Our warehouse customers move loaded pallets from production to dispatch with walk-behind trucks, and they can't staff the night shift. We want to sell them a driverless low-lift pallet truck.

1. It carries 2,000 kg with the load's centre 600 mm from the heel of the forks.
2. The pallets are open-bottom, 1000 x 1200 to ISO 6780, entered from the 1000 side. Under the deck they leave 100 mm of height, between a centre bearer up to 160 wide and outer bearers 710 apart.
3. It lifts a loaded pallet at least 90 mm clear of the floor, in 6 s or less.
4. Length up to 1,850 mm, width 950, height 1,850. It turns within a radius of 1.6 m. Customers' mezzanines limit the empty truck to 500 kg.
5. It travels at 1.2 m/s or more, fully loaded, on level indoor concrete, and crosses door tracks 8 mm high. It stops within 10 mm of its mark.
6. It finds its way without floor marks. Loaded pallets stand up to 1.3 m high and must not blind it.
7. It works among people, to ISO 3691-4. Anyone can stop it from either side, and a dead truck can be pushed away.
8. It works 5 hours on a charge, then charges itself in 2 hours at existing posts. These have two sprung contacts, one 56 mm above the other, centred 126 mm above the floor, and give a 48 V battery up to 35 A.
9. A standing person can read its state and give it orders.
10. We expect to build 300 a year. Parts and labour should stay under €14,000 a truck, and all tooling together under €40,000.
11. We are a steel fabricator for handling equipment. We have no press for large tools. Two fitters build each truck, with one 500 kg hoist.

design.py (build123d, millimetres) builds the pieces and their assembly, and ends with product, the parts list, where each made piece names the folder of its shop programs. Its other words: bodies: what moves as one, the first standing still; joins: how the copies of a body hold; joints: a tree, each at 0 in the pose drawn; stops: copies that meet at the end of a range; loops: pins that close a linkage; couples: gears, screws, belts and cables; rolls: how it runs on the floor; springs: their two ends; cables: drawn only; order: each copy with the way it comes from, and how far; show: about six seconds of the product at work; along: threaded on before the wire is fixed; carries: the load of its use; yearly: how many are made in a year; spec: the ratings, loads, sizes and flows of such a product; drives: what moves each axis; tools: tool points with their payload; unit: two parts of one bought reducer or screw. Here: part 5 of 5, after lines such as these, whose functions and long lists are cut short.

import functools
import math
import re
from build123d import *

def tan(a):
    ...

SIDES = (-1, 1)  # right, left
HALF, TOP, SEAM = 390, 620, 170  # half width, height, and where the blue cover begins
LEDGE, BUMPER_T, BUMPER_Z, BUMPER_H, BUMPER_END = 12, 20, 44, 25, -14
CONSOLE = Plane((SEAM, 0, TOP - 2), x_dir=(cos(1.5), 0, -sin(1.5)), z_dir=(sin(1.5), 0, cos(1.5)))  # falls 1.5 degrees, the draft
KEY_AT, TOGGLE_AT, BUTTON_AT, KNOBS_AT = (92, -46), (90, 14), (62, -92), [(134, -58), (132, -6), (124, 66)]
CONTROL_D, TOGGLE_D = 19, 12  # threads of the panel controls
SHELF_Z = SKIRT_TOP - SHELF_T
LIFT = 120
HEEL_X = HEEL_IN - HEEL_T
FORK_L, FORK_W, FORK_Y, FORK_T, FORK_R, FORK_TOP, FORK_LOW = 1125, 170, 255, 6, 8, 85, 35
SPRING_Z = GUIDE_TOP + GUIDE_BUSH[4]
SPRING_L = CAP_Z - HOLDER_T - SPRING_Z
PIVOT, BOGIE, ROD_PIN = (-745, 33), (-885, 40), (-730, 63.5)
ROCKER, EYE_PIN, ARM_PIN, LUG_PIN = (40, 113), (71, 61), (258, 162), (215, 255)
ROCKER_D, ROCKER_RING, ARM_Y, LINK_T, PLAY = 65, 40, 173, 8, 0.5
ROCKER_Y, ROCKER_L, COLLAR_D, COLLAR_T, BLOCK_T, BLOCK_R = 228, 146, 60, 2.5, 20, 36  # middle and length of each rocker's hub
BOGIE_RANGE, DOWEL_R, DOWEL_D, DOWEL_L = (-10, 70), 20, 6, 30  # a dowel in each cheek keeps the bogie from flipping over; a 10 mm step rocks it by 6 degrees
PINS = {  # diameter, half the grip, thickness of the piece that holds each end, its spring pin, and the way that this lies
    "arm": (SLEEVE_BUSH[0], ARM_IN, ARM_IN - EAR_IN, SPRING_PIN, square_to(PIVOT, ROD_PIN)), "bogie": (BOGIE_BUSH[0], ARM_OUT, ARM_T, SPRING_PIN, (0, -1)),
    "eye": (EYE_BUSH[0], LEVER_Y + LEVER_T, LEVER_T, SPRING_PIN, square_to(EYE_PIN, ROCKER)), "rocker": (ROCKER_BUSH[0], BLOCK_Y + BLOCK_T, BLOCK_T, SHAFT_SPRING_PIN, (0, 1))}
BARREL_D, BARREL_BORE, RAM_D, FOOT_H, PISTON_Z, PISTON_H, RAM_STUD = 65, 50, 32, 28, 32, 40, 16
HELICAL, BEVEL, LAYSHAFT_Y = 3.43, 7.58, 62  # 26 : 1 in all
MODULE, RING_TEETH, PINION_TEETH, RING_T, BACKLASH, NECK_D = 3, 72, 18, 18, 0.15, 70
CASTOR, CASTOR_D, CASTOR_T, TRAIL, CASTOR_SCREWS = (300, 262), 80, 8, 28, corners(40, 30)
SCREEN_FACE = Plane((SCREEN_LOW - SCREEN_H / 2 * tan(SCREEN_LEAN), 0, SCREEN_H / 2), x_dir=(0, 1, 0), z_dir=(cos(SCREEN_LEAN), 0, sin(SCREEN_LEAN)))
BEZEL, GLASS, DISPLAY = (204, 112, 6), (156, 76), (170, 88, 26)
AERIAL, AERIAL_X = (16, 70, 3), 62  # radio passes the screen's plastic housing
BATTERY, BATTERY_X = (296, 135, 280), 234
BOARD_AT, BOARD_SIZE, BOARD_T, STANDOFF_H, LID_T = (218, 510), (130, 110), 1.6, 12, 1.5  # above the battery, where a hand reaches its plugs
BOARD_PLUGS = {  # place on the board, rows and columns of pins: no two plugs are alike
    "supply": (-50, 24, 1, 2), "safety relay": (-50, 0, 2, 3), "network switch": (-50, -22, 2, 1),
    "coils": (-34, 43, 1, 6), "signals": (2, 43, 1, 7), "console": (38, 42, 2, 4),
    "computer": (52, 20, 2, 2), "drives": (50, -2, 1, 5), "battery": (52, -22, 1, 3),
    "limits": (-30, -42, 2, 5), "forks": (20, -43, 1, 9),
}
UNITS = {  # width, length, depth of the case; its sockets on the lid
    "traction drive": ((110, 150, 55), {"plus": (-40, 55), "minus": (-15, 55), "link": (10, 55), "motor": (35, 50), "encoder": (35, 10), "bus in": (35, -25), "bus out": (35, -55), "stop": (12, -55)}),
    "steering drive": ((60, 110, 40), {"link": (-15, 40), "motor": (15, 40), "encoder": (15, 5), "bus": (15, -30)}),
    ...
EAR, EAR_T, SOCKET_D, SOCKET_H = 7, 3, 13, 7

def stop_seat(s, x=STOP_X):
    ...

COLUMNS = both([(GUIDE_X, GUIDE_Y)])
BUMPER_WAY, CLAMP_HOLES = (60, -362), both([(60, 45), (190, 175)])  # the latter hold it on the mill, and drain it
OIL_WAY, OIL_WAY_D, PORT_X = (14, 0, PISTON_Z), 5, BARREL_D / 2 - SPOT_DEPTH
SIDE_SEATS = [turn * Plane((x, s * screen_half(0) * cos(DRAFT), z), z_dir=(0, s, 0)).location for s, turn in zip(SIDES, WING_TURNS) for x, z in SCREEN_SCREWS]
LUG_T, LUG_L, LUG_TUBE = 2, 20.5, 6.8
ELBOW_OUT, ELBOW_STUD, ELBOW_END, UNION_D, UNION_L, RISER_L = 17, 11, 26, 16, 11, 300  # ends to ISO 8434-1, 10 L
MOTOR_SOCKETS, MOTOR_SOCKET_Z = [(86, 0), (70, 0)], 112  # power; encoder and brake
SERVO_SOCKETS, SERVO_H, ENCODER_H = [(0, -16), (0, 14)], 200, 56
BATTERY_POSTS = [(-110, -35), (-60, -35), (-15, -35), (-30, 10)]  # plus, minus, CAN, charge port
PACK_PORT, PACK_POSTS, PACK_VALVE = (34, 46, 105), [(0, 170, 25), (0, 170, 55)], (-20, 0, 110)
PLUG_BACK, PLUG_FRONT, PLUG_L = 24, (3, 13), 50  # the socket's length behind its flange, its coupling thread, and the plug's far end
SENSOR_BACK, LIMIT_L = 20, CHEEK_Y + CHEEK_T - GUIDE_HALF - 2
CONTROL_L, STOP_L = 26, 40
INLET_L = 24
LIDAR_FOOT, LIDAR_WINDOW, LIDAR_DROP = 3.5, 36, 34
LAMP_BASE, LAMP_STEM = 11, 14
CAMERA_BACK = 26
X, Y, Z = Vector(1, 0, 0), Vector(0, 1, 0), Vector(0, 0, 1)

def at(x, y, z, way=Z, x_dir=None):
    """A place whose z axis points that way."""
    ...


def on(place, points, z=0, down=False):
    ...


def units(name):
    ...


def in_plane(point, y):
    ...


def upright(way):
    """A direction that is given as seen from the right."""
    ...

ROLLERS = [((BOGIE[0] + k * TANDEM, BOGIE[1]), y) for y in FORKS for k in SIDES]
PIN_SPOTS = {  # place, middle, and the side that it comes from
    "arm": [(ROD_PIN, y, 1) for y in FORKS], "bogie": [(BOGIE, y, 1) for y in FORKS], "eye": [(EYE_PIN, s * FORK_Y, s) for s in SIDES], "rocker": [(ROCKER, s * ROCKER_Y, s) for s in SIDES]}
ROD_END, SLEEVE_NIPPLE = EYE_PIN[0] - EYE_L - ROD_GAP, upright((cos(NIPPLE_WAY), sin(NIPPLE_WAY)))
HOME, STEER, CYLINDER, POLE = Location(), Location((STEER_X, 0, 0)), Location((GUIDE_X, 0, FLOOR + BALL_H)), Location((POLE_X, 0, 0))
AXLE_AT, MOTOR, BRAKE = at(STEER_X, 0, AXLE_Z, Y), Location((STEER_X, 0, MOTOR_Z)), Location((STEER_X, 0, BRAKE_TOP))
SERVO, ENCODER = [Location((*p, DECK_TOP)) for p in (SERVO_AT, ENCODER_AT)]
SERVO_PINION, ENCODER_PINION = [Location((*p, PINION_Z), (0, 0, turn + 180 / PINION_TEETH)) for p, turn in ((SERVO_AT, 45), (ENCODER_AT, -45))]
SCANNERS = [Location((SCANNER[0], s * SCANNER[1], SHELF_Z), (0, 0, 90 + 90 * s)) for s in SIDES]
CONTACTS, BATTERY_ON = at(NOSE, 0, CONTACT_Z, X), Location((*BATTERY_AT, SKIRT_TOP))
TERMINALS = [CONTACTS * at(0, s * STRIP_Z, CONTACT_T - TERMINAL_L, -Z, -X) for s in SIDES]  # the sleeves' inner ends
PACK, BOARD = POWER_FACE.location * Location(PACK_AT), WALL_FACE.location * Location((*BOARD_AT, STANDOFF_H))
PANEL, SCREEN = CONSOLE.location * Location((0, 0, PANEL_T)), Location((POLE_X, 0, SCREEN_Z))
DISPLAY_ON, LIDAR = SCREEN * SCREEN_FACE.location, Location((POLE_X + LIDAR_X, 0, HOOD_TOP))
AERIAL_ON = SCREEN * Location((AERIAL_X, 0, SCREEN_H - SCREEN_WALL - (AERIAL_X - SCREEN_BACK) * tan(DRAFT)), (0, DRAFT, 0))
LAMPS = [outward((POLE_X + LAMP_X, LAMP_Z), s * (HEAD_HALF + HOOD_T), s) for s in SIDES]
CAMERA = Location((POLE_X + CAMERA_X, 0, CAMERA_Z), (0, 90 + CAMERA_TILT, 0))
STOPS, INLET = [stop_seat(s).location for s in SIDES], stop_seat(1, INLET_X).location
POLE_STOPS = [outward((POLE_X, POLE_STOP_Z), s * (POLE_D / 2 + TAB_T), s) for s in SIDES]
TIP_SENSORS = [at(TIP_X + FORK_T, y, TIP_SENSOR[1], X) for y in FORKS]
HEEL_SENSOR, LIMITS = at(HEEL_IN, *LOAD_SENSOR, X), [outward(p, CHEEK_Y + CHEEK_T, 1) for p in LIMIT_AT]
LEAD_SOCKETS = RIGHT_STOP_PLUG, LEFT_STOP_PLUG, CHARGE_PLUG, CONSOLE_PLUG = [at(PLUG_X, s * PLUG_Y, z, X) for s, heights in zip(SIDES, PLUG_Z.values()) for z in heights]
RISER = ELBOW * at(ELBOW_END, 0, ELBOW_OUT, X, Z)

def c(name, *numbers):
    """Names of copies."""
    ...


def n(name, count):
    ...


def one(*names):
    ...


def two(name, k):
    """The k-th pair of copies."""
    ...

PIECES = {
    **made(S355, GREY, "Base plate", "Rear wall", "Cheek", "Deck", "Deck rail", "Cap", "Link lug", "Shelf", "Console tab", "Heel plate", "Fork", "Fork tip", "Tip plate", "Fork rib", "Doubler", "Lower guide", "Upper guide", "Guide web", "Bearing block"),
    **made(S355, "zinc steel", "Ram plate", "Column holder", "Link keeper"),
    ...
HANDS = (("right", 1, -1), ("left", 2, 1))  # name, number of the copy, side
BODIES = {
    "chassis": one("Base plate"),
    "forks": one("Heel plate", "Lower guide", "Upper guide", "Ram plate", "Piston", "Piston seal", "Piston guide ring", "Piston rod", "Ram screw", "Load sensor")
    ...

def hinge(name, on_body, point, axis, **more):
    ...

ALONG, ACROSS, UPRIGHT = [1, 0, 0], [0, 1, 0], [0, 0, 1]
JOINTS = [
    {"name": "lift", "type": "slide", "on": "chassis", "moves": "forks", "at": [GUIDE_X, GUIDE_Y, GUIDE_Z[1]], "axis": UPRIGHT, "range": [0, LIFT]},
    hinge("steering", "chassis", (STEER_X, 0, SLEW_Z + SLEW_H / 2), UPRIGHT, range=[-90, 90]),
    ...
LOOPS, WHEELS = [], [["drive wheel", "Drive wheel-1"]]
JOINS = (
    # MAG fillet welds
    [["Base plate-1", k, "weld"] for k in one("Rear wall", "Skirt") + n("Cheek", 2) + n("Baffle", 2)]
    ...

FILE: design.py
for hand, k, s in HANDS:
    y = s * FORK_Y
    BODIES |= {
        f"{hand} rocker": c("Rocker hub", k) + c("Rocker arm", k) + two("Rocker lever", k) + two("Rocker bush", k) + c("Hub nipple", k) + c("Link bush", 2 * k) + c("Eye pin", k) + c("Eye spring pin", k),
        f"{hand} link": two("Link", k) + two("Link pin", k) + c("Link keeper", k) + two("Link circlip", 2 * k - 1) + two("Link circlip", 2 * k),
        f"{hand} rod": c("Push rod", k) + c("Rod sleeve", k) + c("Rod stud", k) + c("Rod eye", k) + c("Eye bush", k) + two("Lock nut", k) + two("Sleeve bush", k) + c("Eye nipple", k) + c("Sleeve nipple", k),
        f"{hand} arm": two("Arm cheek", k) + two("Pivot bush", k) + two("Bogie stop", k) + two("Bogie shim", k) + [f"{name}-{k}" for name in ("Arm tie", "Arm pin", "Arm spring pin", "Bogie pin", "Bogie spring pin")],
        f"{hand} bogie": two("Bogie plate", k) + two("Roller axle", k) + two("Bogie bush", k)
        + [j for r in (2 * k - 1, 2 * k) for name in ("Axle screw", "Roller shim", "Bearing inner ring") for j in two(name, r)],
        f"{hand} castor": c("Castor fork", k),
        f"{hand} castor wheel": c("Castor wheel", k),
    }
    JOINTS += [
        hinge(f"{hand} link", "chassis", in_plane(LUG_PIN, s * ARM_Y), ACROSS),
        hinge(f"{hand} rocker", "forks", in_plane(ROCKER, s * ROCKER_Y), ACROSS),
        hinge(f"{hand} rod", f"{hand} rocker", in_plane(EYE_PIN, y), ACROSS),
        hinge(f"{hand} arm", "forks", in_plane(PIVOT, y), ACROSS),
        # The bogie rocks freely between its stops; the floor keeps it level.
        hinge(f"{hand} bogie", f"{hand} arm", in_plane(BOGIE, y), ACROSS, range=list(BOGIE_RANGE), after={"lift": LIFT}),
        hinge(f"{hand} castor", "chassis", (CASTOR[0], s * CASTOR[1], SHELF_Z - 12), UPRIGHT),
        hinge(f"{hand} castor wheel", f"{hand} castor", (CASTOR[0] - TRAIL, s * CASTOR[1], CASTOR_D / 2), ACROSS),
    ]
    LOOPS += [{"between": [f"{hand} link", f"{hand} rocker"], "at": in_plane(ARM_PIN, s * ARM_Y), "axis": ACROSS}, {"between": [f"{hand} rod", f"{hand} arm"], "at": in_plane(ROD_PIN, y), "axis": ACROSS}]
    WHEELS.append([f"{hand} castor wheel", f"Castor wheel-{k}"])
    JOINS += [[f"{a}-{k}", b, "weld"] for a, others in (
        ("Fork", c("Fork tip", k) + c("Wiring cover", k) + two("Fork rib", k) + two("Doubler", k)), ("Fork tip", c("Tip plate", k)), ("Deck rail", c("Cheek", k) + c("Link lug", k)),
        ("Rocker hub", c("Rocker arm", k) + two("Rocker lever", k)), ("Shelf", c("Cheek", k) + c("Baffle", k) + one("Skirt")), ("Push rod", c("Rod sleeve", k)), ("Arm tie", two("Arm cheek", k)),
        ("Pivot pin", c("Pivot flag", k)), ("Cheek", one(f"{hand.capitalize()} plug bracket"))) for b in others]
    JOINS += [[a, b, "press"] for a, b in [
        (f"Link lug-{k}", f"Link bush-{2 * k - 1}"), (f"Rocker arm-{k}", f"Link bush-{2 * k}"), (f"Rod eye-{k}", f"Eye bush-{k}"), *[(f"Rocker hub-{k}", j) for j in two("Rocker bush", k)],
        *[(f"Rod sleeve-{k}", j) for j in two("Sleeve bush", k)], *zip(2 * two("Arm cheek", k), two("Pivot bush", k) + two("Bogie stop", k)), *zip(two("Bogie plate", k), two("Bogie bush", k)),
        *[(seat, j) for seat in one("Cap") + c("Column holder", k) for j in two("Holder dowel", k)]]]
    inner = k + 1  # of the four levers, and of the four blocks
    JOINS += [[held, f"{lock} spring pin-{k}", "press"] for lock, pin, seat in (
        ("Arm", "Arm pin", f"Arm tie-{k}"), ("Bogie", "Bogie pin", f"Arm cheek-{2 * k - 1}"), ("Eye", "Eye pin", f"Rocker lever-{inner}"), ("Shaft", "Rocker shaft", f"Bearing block-{inner}"))
        for held in (f"{pin}-{k}", seat)]
    for r, end in ((2 * k - 1, "tip"), (2 * k, "heel")):
        name = f"{hand} {end} roller"
        BODIES[name] = c("Roller hub", r) + c("Roller tyre", r) + two("Bearing outer ring", r)
        JOINTS.append(hinge(name, f"{hand} bogie", in_plane(*ROLLERS[r - 1]), ACROSS))
        WHEELS.append([name, f"Roller tyre-{r}"])
        JOINS += [[f"Roller hub-{r}", j, "press"] for j in two("Bearing outer ring", r)]


# ---- Order of assembly. Threads in metal, the piston's and the cylinder head's too, are set with medium threadlocker.
def step(copies, way=None, travel=0, **more):
    return {"put": copies, **({"from": [round(v, 4) for v in way], "travel": travel} if way else {}), **more}


def group(name, steps, way, travel):
    return [{"group": name, "steps": steps}, step(["@" + name], way, travel)]


def each_side(copies, travel, sign=1):
    """A right and a left copy, each from its own side."""
    return [step([copy], Y * (s * sign), travel) for copy, s in zip(copies, SIDES)]


def pinned(kind, pin, lock, k, travel):
    """A pin from its side, then its spring pin."""
    return [step(c(pin, k), Y * PIN_SPOTS[kind][k - 1][2], travel), step(c(lock, k), upright(PINS[kind][4]), PINS[kind][3][1] + 10)]


def roller(r):
    bearings = [step(c("Bearing inner ring", j) + c("Bearing outer ring", j), Y * s, 20) for j, s in zip((2 * r - 1, 2 * r), SIDES)]
    return [step(c("Roller hub", r) + c("Roller tyre", r)), step(c("Roller axle", r), Y, 80), *bearings, *each_side(two("Roller shim", r), 5)]


def running_gear(hand, k):
    """Push rod, roller arm and bogie of one fork."""
    first, second = 2 * k - 1, 2 * k
    bar = [step(c("Push rod", k)), step(c("Rod sleeve", k), -X, 30), *each_side(two("Sleeve bush", k), 35), step(c("Sleeve nipple", k), SLEEVE_NIPPLE, 10),
           step(c("Rod stud", k), X, 30), step(c("Lock nut", first), X, 60), step(c("Lock nut", second), X, 40),
           *group(f"{hand} eye", [step(c("Rod eye", k)), step(c("Eye bush", k), Y, 45), step(c("Eye nipple", k), X, 10)], X, 30)]
    bogie = [step(c("Bogie plate", first)), *[j for r in (first, second) for j in group(f"roller {r}", roller(r), Y, 90)], step(c("Axle screw", 4 * k - 3, 4 * k - 1), -Y, 30),
             step(c("Bogie plate", second), Y, 20), step(c("Axle screw", 4 * k - 2, 4 * k), Y, 30), *each_side(two("Bogie bush", k), 15)]
    return [step(c("Arm tie", k)), *each_side(two("Arm cheek", k), 20), *each_side(two("Pivot bush", k), 35), *each_side(two("Bogie stop", k), 35),
            *group(f"{hand} bogie", bogie, -Z, 80), step(two("Bogie shim", k), -Z, 40), *pinned("bogie", "Bogie pin", "Bogie spring pin", k, 150),
            *group(f"{hand} rod", bar, Z, 50), *pinned("arm", "Arm pin", "Arm spring pin", k, 130)]


def fork_weldment(k, s):
    return [step(c("Fork", k)), step(two("Doubler", k), -Z, 70), step(two("Fork rib", k), -Z, 60), step(c("Fork tip", k), -X, 30), step(c("Tip plate", k), -Z, 40), step(c("Wiring cover", k), Y * -s, 20)]


def housing(hand, k, s):
    out = stop_seat(s).z_dir
    inlet = [step(one("Charge socket"), out, 30), step(one("Socket nut"), -out, 30)] * (s > 0)
    return [step(one(f"{hand.capitalize()} housing")), step(two("Housing tab", k), -X, 35), step(c("Stop button", k), out, 45), step(c("Stop nut", k), -out, 45), *inlet]


def rocker(k, s):
    inner, outer = two("Rocker lever", k)[::s]
    return [step(c("Rocker hub", k)), step([inner], Y * s, 85), step([outer], Y * s, 30), step(c("Rocker arm", k), Y * -s, 30),
            *each_side(two("Rocker bush", k), 45), step(c("Link bush", 2 * k), Y * -s, 20), step(c("Hub nipple", k), -Z, 10)]


def hung(hand, k, s):
    """Rocker and running gear go into one side of the fork frame."""
    return [*group(f"{hand} rocker", rocker(k, s), X, 100), step(two("Rocker collar", k), X, 75), *pinned("rocker", "Rocker shaft", "Shaft spring pin", k, 210),
            *group(f"{hand} running gear", running_gear(hand, k), -Z, 100), step(two("Arm washer", k), -Z, 50), step(two("Arm shim", k), -Z, 50),
            *group(f"{hand} pivot pin", [step(c("Pivot pin", k)), step(c("Pivot flag", k), Y * -s, 10)], Y * -s, 185), step(c("Flag screw", k), Y * -s, 15),
            *each_side(two("Pivot nipple", k), 12, -s), *pinned("eye", "Eye pin", "Eye spring pin", k, 110)]


FORK_STEPS = [
    step(one("Heel plate")), step(n("Guide web", 2), X, 30), step(one("Lower guide", "Upper guide"), X, 140), step(n("Bearing block", 4), X, 30),
    *[j for hand, k, s in HANDS for j in group(f"{hand} fork", fork_weldment(k, s), -X, 30)],
    step(two("Guide bush", 1), -Z, 30), step(two("Guide bush", 2), Z, 30), *each_side(n("Fork grommet", 2), 10), step(n("Tip sensor", 2), X, 15), step(one("Load sensor"), X, 30),
    *[j for side in HANDS for j in hung(*side)]]
CYLINDER_STEPS = [
    step(one("Cylinder foot")), step(one("Cylinder barrel"), Z, 10),
    *group("piston", [step(one("Piston")), step(one("Piston seal"), -Z, 25), step(one("Piston guide ring"), Z, 15), step(one("Piston rod"), Z, 20)], Z, 200),
    *group("cylinder head", [step(one("Cylinder head")), step(one("Head O-ring"), -Z, 12), step(one("Rod guide ring"), -Z, 30), step(one("Wiper"), Z, 12)], Z, 90),
    step(one("Oil elbow"), X, 12), step(one("Riser pipe"), Z, 12)]
WHEEL_STEPS = [
    step(one("Gearbox housing", "Gearbox input shaft", "Gearbox layshaft", "Gearbox output shaft")), step(one("Drive wheel"), -Y, 120), step(n("Wheel screw", 5), -Y, 60), step(one("Steering gear"), Z, 80)]
DRIVE_STEPS = [
    step(one("Deck")), step(c("Steering stop", 1, 2), Z, 25), step(one("Slewing outer ring", "Slewing inner ring"), -Z, 20), step(n("Ring screw", 12), -Z, 35),
    step(one("Steering encoder", "Steering encoder shaft"), Z, 35), step(n("Encoder screw", 3), -Z, 30),
    step(one("Encoder pinion"), -Z, 25), step(one("Encoder set screw"), ENCODER_PINION.y_axis.direction, 15), *group("wheel unit", WHEEL_STEPS, -Z, 90),
    *group("motor flange", [step(one("Motor flange")), step(c("Steering stop", 3), X, 25)], Z, 50), step(n("Turntable screw", 12), Z, 95),
    step(one("Traction stator", "Traction rotor", "Brake coil", "Brake disc", "Traction encoder"), Z, 60),
    *[step(two("Motor screw", k), path=[[0, 0, 30], [0, -s * 120, 0]]) for hand, k, s in HANDS],
    step(one("Motor lead bracket"), Z, 10), step(n("Lead bracket screw", 2), Z, 15), step(c("Loop grommet", 3), X, 8),
    *group("steering servo", [step(one("Steering servo", "Steering servo shaft")), step(one("Steering pinion"), -Z, 45), step(one("Pinion washer"), -Z, 10), step(one("Pinion screw"), -Z, 25)], Z, 80),
    step(n("Servo screw", 4), Z, 210)]
POWER_STEPS = [
    step(one("Power plate")), step(one("Traction drive", "Steering drive", "Precharge relay", "Fuse box", "Minus bar") + n("Contactor", 3), -Y, 20), step(n("Power unit screw", 16), -Y, 15)]
COVER_STEPS = [
    step(one("Blue cover")), *each_side(n("Cover block", 2), 30, -1), step(n("Cover peg", 2), -Z, 20), step(one("Console panel"), CONSOLE.z_dir, 20),
    step(one("Key switch", "Mode switch", "Push button", "Front screw") + n("Raised button", 3), CONSOLE.z_dir, 30), step(n("Control nut", 5) + one("Mode switch nut", "Front nut"), -CONSOLE.z_dir, 30)]
HOOD_STEPS = [
    step(one("Head hood")), step(one("Lidar base", "Lidar window", "Lidar cap"), Z, 40), step(n("Lidar screw", 4), -Z, 12),
    *[j for hand, k, s in HANDS for j in (step(c("Lamp base", k) + c("Lamp lens", k), Y * s, 20), step(c("Lamp nut", k), Y * -s, 15))]]
SCREEN_STEPS = [step(one("Screen housing")), step(n("Screen insert", 4), SCREEN_FACE.z_dir, 6), step(one("Aerial"), path=[[0, 0, -12], [-90, 0, 0]])]
FRONT_STEPS = [step(one("Screen front")), step(one("Touch screen", "Touch screen glass"), SCREEN_FACE.z_dir, 40), step(n("Screen screw", 4), -SCREEN_FACE.z_dir, 12)]
POLE_STEPS = [
    step(one("Pole foot")), step(one("Pole"), Z, 20), *each_side(n("Screen wing", 2), 20), *each_side(n("Pole stop plate", 2), 20),
    *group("head base", [step(one("Head base")), step(two("Head nut", 1), Y, 5), step(two("Head nut", 2), -Y, 5), step(two("Head nut", 3), Z, 5)], Z, 20), step(one("Camera grommet"), Z, 8),
    *group("screen", SCREEN_STEPS, X, 70), *[step(two("Wing screw", k), SIDE_SEATS[2 * k - 1].z_axis.direction, 15) for hand, k, s in HANDS],
    *group("screen front", FRONT_STEPS, SCREEN_FACE.z_dir, 45), step(n("Screen front screw", 4), SCREEN_FACE.z_dir, 10),
    step(one("Camera yoke"), -Z, 20), step(n("Yoke screw", 2), -Z, 12), step(one("Depth camera"), -Z, 70), *each_side(n("Camera screw", 2), 15), *group("hood", HOOD_STEPS, Z, 100),
    *[step(two(name, k), Y * s, 15) for hand, k, s in HANDS for name in ("Hood washer", "Hood screw")],
    *[j for hand, k, s in HANDS for j in (step(c("Pole stop box", k) + c("Pole stop head", k), Y * s, 20), step(two("Pole stop screw", k), Y * s, 15))]]
ORDER = [
    step(one("Base plate")), step(n("Cheek", 2) + n("Baffle", 2), Z, 30), step(one("Bay wall"), Z, 250), step(n("Deck rail", 2), Z, 30), *each_side(n("Link lug", 2), 40),
    step(one("Rear wall"), -X, 40), step(one("Cap"), Z, 30), step(n("Console tab", 2), X, 20), step(one("Motor cable bracket", "Fork cable bracket"), -Z, 20),
    *each_side(one("Right plug bracket", "Left plug bracket"), 45), *each_side(n("Shelf", 2), 60), step(one("Skirt"), Z, 600), *each_side(c("Link bush", 1, 3), 20), step(c("Loop grommet", 1), X, 8), step(c("Loop grommet", 2), Z, 8),
    *[j for hand, k, s in HANDS for j in [step(two("Link", k), path=[[0, 0, -15], [-290, 0, 0]]), step(c("Link pin", 2 * k - 1), Y * s, 45), step(c("Link circlip", 4 * k - 3), Y * -s, 3.5)]],
    step(one("Ball seat"), Z, 10), step(one("Ball washer"), Z, 10), {"group": "cylinder", "steps": CYLINDER_STEPS}, step(["@cylinder"], path=[[0, 0, 35], [-200, 0, 0]]),
    step(one("Spigot washer"), -Z, 10), step(one("Cylinder screw"), -Z, 20), *group("fork frame", FORK_STEPS, -X, 300),
    *[step(copies, path=[[0, 0, 115], [250, 0, 0]])
      for copies in (c("Ball washer", 2), c("Ball seat", 2), one("Ram plate"), n("Ram plate washer", 4) + c("Spigot washer", 2), n("Ram plate screw", 4) + one("Ram screw"))],
    step(n("Column holder", 2), -Z, 30), step(n("Holder washer", 8), -Z, 10), step(n("Holder screw", 8), -Z, 35), step(n("Return spring", 2), X, 120),
    step(n("Guide column", 2), Z, 570), step(n("Column screw", 2), -Z, 30),
    *[j for hand, k, s in HANDS for j in [step(c("Link pin", 2 * k), path=[[0, -s * 130, 0], [0, 0, -170]]), step(c("Link circlip", 4 * k - 1), Y * -s, 3.5),
                                          step(c("Link keeper", k), path=[[0, s * 5.5, 0], [0, 0, 40]]), step(c("Link circlip", 4 * k - 2, 4 * k), Y * s, 3.5)]],
    step(n("Holder dowel", 4), Z, 35), step(one("Apron"), -Z, 135), step(n("Apron screw", 3), -Z, 25),
    {"group": "drive", "steps": DRIVE_STEPS}, step(["@drive"], path=[[0, 0, 75], [32, 0, 0], [0, 0, 110], [450, 0, 0]]), step(n("Deck washer", 6), Z, 5), step(n("Deck screw", 6), Z, 45),
    *[step(c("Castor plate", k) + c("Castor fork", k) + c("Castor wheel", k), -Z, 170) for hand, k, s in HANDS], step(n("Castor screw", 8), -Z, 20),
    step(n("Safety scanner", 2), -Z, 140), step(n("Scanner screw", 4), Z, 20), step(n("Lift limit sensor", 2), Y, 25),
    step(n("Stop lead socket", 2) + one("Console lead socket", "Charge lead socket"), X, 30),
    *[step(nuts, path=[[-25, 0, 0], [0, s * 150, 0]]) for nuts, s in zip((one("Lead socket nut"), c("Lead socket nut", 2, 3, 4)), SIDES)],
    step(n("Board standoff", 4), X, 10), step(one("IO board"), X, 20), step(c("Board standoff", 5, 6, 7, 8), X, 10), step(one("Board lid"), X, 30), step(n("Board screw", 4), X, 10),
    *[step(copies, path=[[15, 0, 0], [0, s * 300, 0]]) for copies, s in ((one("Computer"), 1), (one("Network switch", "Safety relay", "Converter", "Horn"), -1))], step(n("Wall unit screw", 10), X, 15),
    step(n("Plate spacer", 4), -Y, 20), *group("power plate", POWER_STEPS, -Y, 220), step(n("Plate screw", 4), -Y, 70), step(one("Power pack"), -Y, 200), step(n("Pack washer", 2), -Y, 5), step(n("Pack screw", 2), -Y, 105),
    *group("contacts", [step(one("Contact block")), step(n("Contact strip", 2), X, 10), step(n("Strip screw", 4), X, 20), step(n("Terminal sleeve", 2), -X, 25), step(n("Terminal screw", 2), X, 50)], X, 30),
    step(n("Contact washer", 2), X, 15), step(n("Contact screw", 2), X, 35),
    *[step(n(name, 2), -X, travel) for name, travel in (("Terminal bush", 20), ("Cable lug", 13), ("Terminal washer", 11), ("Terminal nut", 10))],
    step(one("Bumper"), X, 520), step(one("Battery"), Z, 450), step(n("Battery washer", 3), Z, 5), step(n("Battery screw", 3), Z, 20),
    *group("pole", POLE_STEPS, Z, 30), step(n("Pole washer", 4), Z, 5), step(n("Pole screw", 4), Z, 30),
    *[j for hand, k, s in HANDS for j in group(f"{hand} housing", housing(hand, k, s), Y * s, 400)], step(n("Housing screw", 4), -X, 20),
    step(n("Stop lead plug", 2) + one("Charge lead plug", "Console lead plug"), X, 15),
    {"group": "cover", "steps": COVER_STEPS}, step(["@cover"], path=[[0, 0, 15], [340, 0, 0]]), step(n("Panel screw", 2), CONSOLE.z_dir, 15),
]


# ---- Wiring and piping
def socket(unit, name, copy=1):
    (_, _, depth), sockets = UNITS[unit]
    return units(unit)[copy - 1] * Location((*sockets[name], depth + SOCKET_H))


def plug(name, along=0):
    x, y, _, _ = BOARD_PLUGS[name]
    return BOARD * Location((x + along, y, BOARD_T))


def stud(name, way):
    """A second lug on a stud of the main contactor; its wire leaves sideways."""
    return socket("contactor", name) * at(*(way * SOCKET_D / 2 - Z * 3), way)


def tail(place, length):
    """The back of a part that is mounted through a panel."""
    return place * at(0, 0, -length, -Z)


def lead(place, *aside):
    """Where a cover's lead enters its plug."""
    return place * at(*(aside or (0, 0)), PLUG_L)


def harness(place, *aside):
    """Where the chassis' wiring leaves that plug's socket."""
    return place * at(*(aside or (0, 0)), -PLUG_BACK, -Z)


def tag(place, s, d=CONTROL_D):
    """A console control's terminal, on its right or left: the wires stay above the motor's leads."""
    return place * at(0, s * (d / 2 - 1), 5 - CONTROL_L, Y * s)


def cable(d, finish, start, route, end, body="chassis"):
    """From one socket to another, in bends of 3.3 diameters. Each word of the route is a corner and gives the coordinates that change;
    a bare letter takes the far socket's. The loose length between a moving body and the chassis lies at the |."""
    radius, leave, goal = 3.3 * d, start.z_axis.direction, end.position
    points, bodies = [start.position], [body]
    if max(map(abs, leave)) < 0.99999:  # a slanted socket
        points, bodies = [start.position, start.position + leave * (radius + 1)], [body, body]
    for word in route.split():
        if word == "|":
            body = "chassis"
            continue
        given = {letter: float(value) if value else getattr(goal, letter.upper()) for letter, value in re.findall(r"([xyz])([-.\d]*)", word)}
        points.append(Vector(*[given.get(letter, old) for letter, old in zip("xyz", points[-1])]))
        bodies.append(body)
    points.append(goal)
    ways = [(b - a).normalized() for a, b in zip(points, points[1:])]
    through = [(bodies[0], points[0], ways[0])]
    for on_body, corner, a, b in zip(bodies[1:], points[1:], ways, ways[1:]):
        back = radius * tan(a.get_angle(b) / 2)
        through += [(on_body, corner - a * back, a), (on_body, corner + b * back, b)] if back > 0.2 else [(on_body, corner, b)]
    through.append((body, goal, ways[-1]))
    return {"d": d, "finish": finish, "through": [[name, [round(v, 2) for v in point], [round(v, 4) for v in way]] for name, point, way in through]}


RED, BLACK, ORANGE, SIGNAL, YELLOW, GREEN = [f"{colour} rubber" for colour in ("red", "black", "orange", "grey", "yellow", "green")]
BATTERY_PLUS, BATTERY_MINUS, BATTERY_BUS, BATTERY_PORT = on(BATTERY_ON, BATTERY_POSTS, BATTERY[2] + 10)
PUMP_PLUS, PUMP_MINUS = [PACK * at(*post, Y) for post in PACK_POSTS]
STRIP_MINUS, STRIP_PLUS = [place * at(LUG_L, 0, LUG_TUBE / 2 + 0.1, X) for place in TERMINALS]
MOTOR_POWER, MOTOR_SIGNAL = on(MOTOR, MOTOR_SOCKETS, MOTOR_SOCKET_Z)
SERVO_POWER, SERVO_SIGNAL = on(SERVO, SERVO_SOCKETS, SERVO_H)
KEY, MODE, *BUTTONS = on(PANEL, [KEY_AT, TOGGLE_AT, BUTTON_AT, *KNOBS_AT])
AERIAL_LEAD = at(*(AERIAL_ON * Location((0, -6, -AERIAL[2]))).position, -Z)
SENSOR_END, SCANNER_END = Location((0, 0, SENSOR_BACK)), Location((0, 0, SOCKET_H))

# Rails
#   48 V: battery, 100 A, to the fuse box. From it: 100 A to the main contactor (1), 50 A to the charge contactor (3), 7.5 A to the key switch.
#     The charge socket goes straight to the battery's fused port, 25 A: it charges a flat battery, with the key off.
#   48 V, switched: the precharge relay fills the drives' capacitors with 4.8 A, then the main contactor closes. It feeds the traction drive (16 mm2, 100 A peak), the steering drive (30 A peak)
#     and, by the 40 A fuse, the pump contactor (2) and the pump (10 mm2, 25 A). So two contactors in series stop the lift, and a welded one is found by its mirror contact.
#   24 V: converter behind the key switch, 8 A, to the IO board; 5.7 A with everything on. Each branch has a resettable fuse, and draws no more than 65% of its rating, which it holds at 60 C:
#     safety relay and scanners 0.5 A of 1.1, safe outputs 1 A of 2, brake 1.25 A of 2, drives' logic 0.5 A of 1.1, computer 1.05 A of 2,
#     network switch with lidar and screen (over their cables) 0.85 A of 1.5, charge contactor, lamps and horn 0.46 A of 0.75.
#   24 V, safe: from the safety relay to the coils of the main and pump contactors, 0.33 A, to the lowering valve and the precharge relay, 0.64 A, and to the drives' stop inputs, 0.03 A.
# Traction motor: traction drive, 4 x 6 mm2. Its encoder and its brake: the same drive's encoder input and safe brake output, one cable.
#   That output has its own branch of the IO board, in the drive's bus cable, and the stop input opens it.
# Steering servo and its encoder: steering drive, a cable each. Drives, battery, safety relay and computer: CAN, from the IO board.
# The safety relay is a programmable controller. It reads the steering encoder and, over the drive's stop cable, the traction encoder; from speed and angle it picks the scanners' fields,
#   down to a docking field at 0.1 m/s, and it holds travel forks first to 0.3 m/s. A warning field slows the truck. A protective field makes the drive ramp down, and then lets the brake hold.
#   Stop buttons and bumper also drop both contactors, at the end of the ramp or after 1 s. The drives' bus cable passes the stop on to the steering.
# Tip, load and limit sensors, mode switch and push buttons: the IO board's inputs. Valve, charge contactor, precharge relay, horn and each lamp: its outputs. There is no fan.
# The fork frame's three cables hang in a C that folds as it rises. The ties that bundle the harness are left out
CABLES = [
    # Oil hose
    cable(13, BLACK, RISER * at(0, 0, RISER_L), "z520 y-145 x260 y z430 x", PACK * at(*PACK_PORT, Y)),
    # 48 V
    cable(8, RED, BATTERY_PLUS, "z590 x25 y-270 x z", socket("fuse", "in")),
    cable(8, BLACK, BATTERY_MINUS, "z492 y140 y80z535 y-280 z x", socket("minus bar", "battery")),
    cable(7, BLACK, harness(CHARGE_PLUG), "x92 y217 x204z500 y", BATTERY_PORT),
    cable(8, RED, socket("fuse", "main"), "y-295 z535 x205 z x", socket("contactor", "in")),
    cable(8, RED, socket("contactor", "out"), "y-330 x350 z x", socket("traction drive", "plus")),
    cable(8, BLACK, socket("minus bar", "drive"), "y-295 z420 x z", socket("traction drive", "minus")),
    cable(8, ORANGE, socket("traction drive", "link"), "y-295 z x", socket("steering drive", "link")),
    cable(3, RED, stud("in", -Y), "z410 x320 z385 x350 z x", socket("precharge", "in")),
    cable(3, RED, stud("out", X), "x z", socket("precharge", "out")),
    cable(6, RED, stud("out", Y), "z465 x z515 y-305 z", socket("fuse", "pump in")),
    cable(6, RED, socket("fuse", "pump"), "y-270 z420 x260 z380 y-230 x y-285 z", socket("contactor", "in", 2)),
    cable(6, RED, socket("contactor", "out", 2), "y-285 x195 y z520 x", PUMP_PLUS),
    cable(6, BLACK, socket("minus bar", "pump"), "y x405 z525 x365 z570 x", PUMP_MINUS),
    cable(6, RED, STRIP_PLUS, "y-50 x435y-85z165 y-120z190 y-215 x y-285 z", socket("contactor", "in", 3)),
    cable(6, RED, socket("contactor", "out", 3), "y-295 z x", socket("fuse", "charge")),
    cable(6, BLACK, STRIP_MINUS, "y-45 x441z125 x435y-55z200 z335 y-104 x y-190 z525 y-260 z", socket("minus bar", "charge")),
    cable(3, RED, harness(CONSOLE_PLUG, -4, -3), "x100 z479 x170 y-175 z530 x y-255 z", socket("fuse", "key")),
    cable(3, RED, harness(CONSOLE_PLUG, 4, -3), "x100 z474 x170 y-165 x81 y z", socket("converter", "plus")),
    cable(3, BLACK, socket("minus bar", "converter"), "y-250 z450 x185 z495 x100 y z", socket("converter", "minus")),
    # Motors
    cable(11, ORANGE, MOTOR_POWER, "z568.5 x343 | x169 x65 y-145 z470 y-325 x z", socket("traction drive", "motor"), "steering"),

    cable(7, GREEN, MOTOR_SIGNAL, "z559 x343 | x169 x135 y-90 x195 y-295 z x", socket("traction drive", "encoder"), "steering"),
    cable(7, ORANGE, SERVO_POWER, "z550 y-170 x235y-230 y-285 x z", socket("steering drive", "motor")),
    cable(5, GREEN, SERVO_SIGNAL, "z585 x285 y-270 z x", socket("steering drive", "encoder")),
    # 24 V and CAN
    cable(2.4, RED, socket("converter", "out") * Location((0, -1.5, 0)), "x63.6 y-120 z y", plug("supply", -1.5)),
    cable(2.4, BLACK, socket("converter", "out") * Location((0, 1.5, 0)), "x66.4 y-120 z y", plug("supply", 1.5)),
    cable(5, SIGNAL, socket("computer", "bus"), "x70 y305 z y", plug("computer")),
    cable(5, SIGNAL, socket("traction drive", "bus in"), "y-285 x195 y-220 z545 y60 x70 y z", plug("drives")),
    cable(5, SIGNAL, socket("traction drive", "bus out"), "y-305 z260 y-270 x z", socket("steering drive", "bus")),
    cable(4, SIGNAL, BATTERY_BUS, "z x180 y", plug("battery")),
    cable(4, SIGNAL, socket("network switch", "supply"), "x55 z435 y-205 z x15 y130 x50 y", plug("network switch")),
    cable(3, SIGNAL, PACK * at(*PACK_VALVE, -X), "x75 y-220 z y-65 x45 y", plug("coils", -6)),
    cable(3, SIGNAL, socket("precharge", "coil"), "y-250 x280 y-215 x190 z y-60 x50 y", plug("coils")),
    cable(3, SIGNAL, socket("contactor", "coil", 3), "y-275 x305 z365 y-215 x165 z535 y45 z580 x45 y z", plug("coils", 6)),
    cable(3, SIGNAL, socket("horn", "supply"), "x70 y-125 z475 y x45 z", plug("signals", 6)),
    # Stop circuit
    cable(4, YELLOW, socket("safety relay", "board"), "x60 y-150 x15 y140 z x50 y", plug("safety relay")),
    cable(5, YELLOW, socket("safety relay", "drives"), "x115 y-300 z x", socket("traction drive", "stop")),
    cable(4, YELLOW, socket("contactor", "coil"), "y-280 z445 y-240 x205 z y", socket("safety relay", "main contactor")),
    cable(4, YELLOW, socket("contactor", "coil", 2), "y-280 x185 y z", socket("safety relay", "pump contactor")),
    cable(4, YELLOW, ENCODER * at(0, 0, ENCODER_H), "z395 x145 z485 y-130 z x75 y", socket("safety relay", "angle")),
    cable(4, YELLOW, harness(RIGHT_STOP_PLUG), "x68 y-245z570 y z", socket("safety relay", "right stop")),
    cable(4, YELLOW, harness(LEFT_STOP_PLUG), "x100 x80z566 x44 y130 x15 y x60 z", socket("safety relay", "left stop")),
    cable(5, YELLOW, SCANNERS[0] * SCANNER_END, "z405 x65 z450 y-315 z y", socket("safety relay", "right scanner")),
    cable(5, YELLOW, SCANNERS[1] * SCANNER_END, "z300 x15 y130 z y-105 x75 y", socket("safety relay", "left scanner")),
    cable(3, YELLOW, at(BUMPER_WAY[0], -HALF - LEDGE, BUMPER_Z + 3, Y), "y-362 z90 y-335 z480 y z", socket("safety relay", "edge")),
    cable(3, YELLOW, POLE_STOPS[0] * at(0, -6, 0, -Z), "y-18.5 z594 x60 y z", socket("safety relay", "pole stops")),
    cable(3, YELLOW, POLE_STOPS[0] * at(-1, 6, 0, -Z), "", POLE_STOPS[1] * at(-1, -6, 0, -Z)),  # the pole's two buttons are in series
    # Sensors and console
    cable(3, SIGNAL, TIP_SENSORS[0] * SENSOR_END, "x-1100 x-1060y-235z63 x-989.5 y-166.5 x-960z61 x10 y-112 z125 x45y-92 z375 y30 | z525 y-92 z585 y195 z y", plug("forks", -9), "forks"),
    cable(3, SIGNAL, TIP_SENSORS[1] * SENSOR_END, "x-1100 x-1060y235z63 x-989.5 y166.5 x-960z61 x10 y112 z100 x50 y-82 z365 y40 | z535 y-82 z575 y z", plug("forks", 9), "forks"),
    cable(3, SIGNAL, HEEL_SENSOR * SENSOR_END, "x55 y-89 z370 y35 | z530 y-89 z575 y z", plug("forks"), "forks"),
    cable(3, SIGNAL, LIMITS[0] * SENSOR_END, "y x45 y160 z y", plug("limits", -4)),
    cable(3, SIGNAL, LIMITS[1] * SENSOR_END, "y z430 x85 z", plug("limits", 4)),
    cable(4, SIGNAL, harness(CONSOLE_PLUG, 0, 3), "x78 y200 z y", plug("console")),
    cable(2.5, SIGNAL, tag(BUTTONS[0], -1), "y-112 xz", tag(BUTTONS[1], -1)),
    cable(2.5, SIGNAL, tag(BUTTONS[1], 1), "", tag(BUTTONS[2], -1)),
    cable(2.5, SIGNAL, tag(BUTTONS[2], 1), "", tag(BUTTONS[3], -1)),
    cable(2.5, SIGNAL, tag(BUTTONS[3], 1), "y86 xz", tag(MODE, 1, TOGGLE_D)),
    # The covers' own leads, each to its plug. The blue cover's two hang in a loop, and reach 150 further than it is drawn off.
    cable(7, BLACK, tail(INLET, INLET_L), "y240z510 x240z548 y", lead(CHARGE_PLUG)),
    cable(4, YELLOW, tail(STOPS[0], STOP_L), "y-237z509 z x215 y", lead(RIGHT_STOP_PLUG)),
    cable(4, YELLOW, tail(STOPS[1], STOP_L), "y237z509 z545 x160y245z582 x215 y", lead(LEFT_STOP_PLUG)),
    cable(5, RED, tag(KEY, 1), "y-20 x226 y x275z580 z390 x212 z", lead(CONSOLE_PLUG, 2.7, 0)),
    cable(4, SIGNAL, tag(MODE, -1, TOGGLE_D), "y-5 x232 y x275z580 z390 x212 z", lead(CONSOLE_PLUG, -2.7, 0)),
    # Up the pole
    cable(5, GREEN, socket("computer", "network"), "x65 y120 x25 z y-110 x60 y", socket("network switch", "computer")),
    cable(5, GREEN, tail(LIDAR, LIDAR_DROP), "z1525 x72 z485 y-145 z y", socket("network switch", "lidar")),
    cable(5, GREEN, tail(DISPLAY_ON, DISPLAY[2] + SOCKET_H), "x97z1024 z585 y-50 x55 y-140 z500 y z", socket("network switch", "screen")),
    cable(3, BLACK, AERIAL_LEAD, "z1033 x88 z580 x50 y-190 z y", socket("network switch", "aerial")),
    cable(4, BLACK, tail(CAMERA, CAMERA_BACK), "x143z1470 z1512 x90y12 z590 x60 y z", socket("computer", "camera")),
    cable(3, SIGNAL, tail(LAMPS[0], LAMP_STEM), "y-13 x80 z590 x45 y z", plug("signals", -6)),
    cable(3, SIGNAL, tail(LAMPS[1], LAMP_STEM), "y13 x80 z590 y55 z x55 y", plug("signals")),
]


def lifted(height):
    """The lift, with the bogies lying level on the floor."""
    reach, rise = math.dist(PIVOT, BOGIE), BOGIE[1] - PIVOT[1]
    swing = round(math.degrees(math.asin(rise / reach) - math.asin((rise - height) / reach)), 1)
    return {"lift": height, "right bogie": swing, "left bogie": swing}


RAM_FORCE = round(16 * math.pi * BARREL_BORE**2 / 4)  # at 160 bar
STEER_RATIO = RING_TEETH / PINION_TEETH
product = {
    "name": "Autonomous pallet truck, 2000 kg",
    "yearly": 300,
    "pieces": PIECES,
    "bodies": BODIES,
    "joins": JOINS,
    "joints": JOINTS,
    "loops": LOOPS,
    "stops": [{"joint": "lift", "at": 0, "between": ["Piston-1", "Cylinder foot-1"]}, {"joint": "lift", "at": LIFT, "between": ["Piston-1", "Cylinder head-1"]}]
    + [{"joint": f"{hand} bogie", "at": end, "between": c("Bogie plate", 2 * k) + c("Bogie stop", 2 * k)} for hand, k, s in HANDS for end in BOGIE_RANGE],
    "springs": [{"copy": f"Return spring-{k}", "from": ["forks", [x, y, SPRING_Z]], "to": ["chassis", [x, y, SPRING_Z + SPRING_L]]} for k, (x, y) in enumerate(COLUMNS, 1)],
    "couples": [
        {"follows": "steering pinion", "drive": "steering", "ratio": -STEER_RATIO, "between": ["Steering pinion-1", "Steering gear-1"]},
        {"follows": "encoder pinion", "drive": "steering", "ratio": -STEER_RATIO, "between": ["Encoder pinion-1", "Steering gear-1"]},
        {"follows": "layshaft", "drive": "drive wheel", "ratio": BEVEL, "between": ["Gearbox layshaft-1", "Gearbox output shaft-1"], "unit": True},
        {"follows": "traction rotor", "drive": "layshaft", "ratio": -HELICAL, "between": ["Gearbox input shaft-1", "Gearbox layshaft-1"], "unit": True},
    ],
    "drives": [
        {"joint": "drive wheel", "by": ["Traction stator-1", "Traction rotor-1"], "rated": 115, "peak": 290, "speed": 690, "brake": True},  # 4.8 N m x 26 x 0.92; 1.39 m/s
        {"joint": "steering", "by": ["Steering servo-1", "Steering servo shaft-1"], "rated": 200, "peak": 300, "speed": 90},  # 54 N m x 4 x 0.95
        {"joint": "lift", "by": ["Cylinder barrel-1", "Piston-1"], "rated": round(0.95 * RAM_FORCE), "peak": RAM_FORCE, "speed": 25, "brake": True},  # 50 ml/s; its brake is the check valve
    ],
    "tools": [{"on": "Heel plate-1", "at": [HEEL_X - 600, 0, FORK_TOP], "payload_kg": 2000}],
    "rolls": {"along": ALONG, "wheels": WHEELS, "driven_by": "drive wheel"},
    "carries": [{"on": n("Fork", 2), "newtons": 19620}],
    "cables": CABLES,
    "order": ORDER,
    "show": [
        {"move": {"drive wheel": -300}, "seconds": 1.3},  # back into the pallet
        *[{"move": lifted(h), "seconds": 0.3, "steady": True} for h in (30, 60, 85, 105, LIFT)],
        {"move": {"drive wheel": 150}, "seconds": 1.5},  # carry it away, body first
        {"move": {"steering": 70, "right castor": 45, "left castor": 45}, "seconds": 0.6},
        {"move": {"steering": -70, "right castor": -45, "left castor": -45}, "seconds": 0.8},
        {"move": {"steering": 0, "right castor": 0, "left castor": 0}, "seconds": 0.5},
        *[{"move": lifted(h), "seconds": 0.2, "steady": True} for h in (105, 85, 60, 30, 0)],
        {"move": {"drive wheel": 0}, "seconds": 0.6},
    ],
    "spec": {
        "grams": 400000,
        "size": [1660, 845, 1640], "volts": 48, "watts": 480, "run_hours": 5,
        "flows": [{"of": "hydraulic oil", "bar": 160, "in": list((RISER * at(0, 0, RISER_L - 2)).position), "out": list((CYLINDER * at(OIL_WAY[0], 0, PISTON_Z - 2)).position), "bore": 4}],
        "loads": [{"in": "Cylinder barrel-1", "bar": 160}],
    },
}
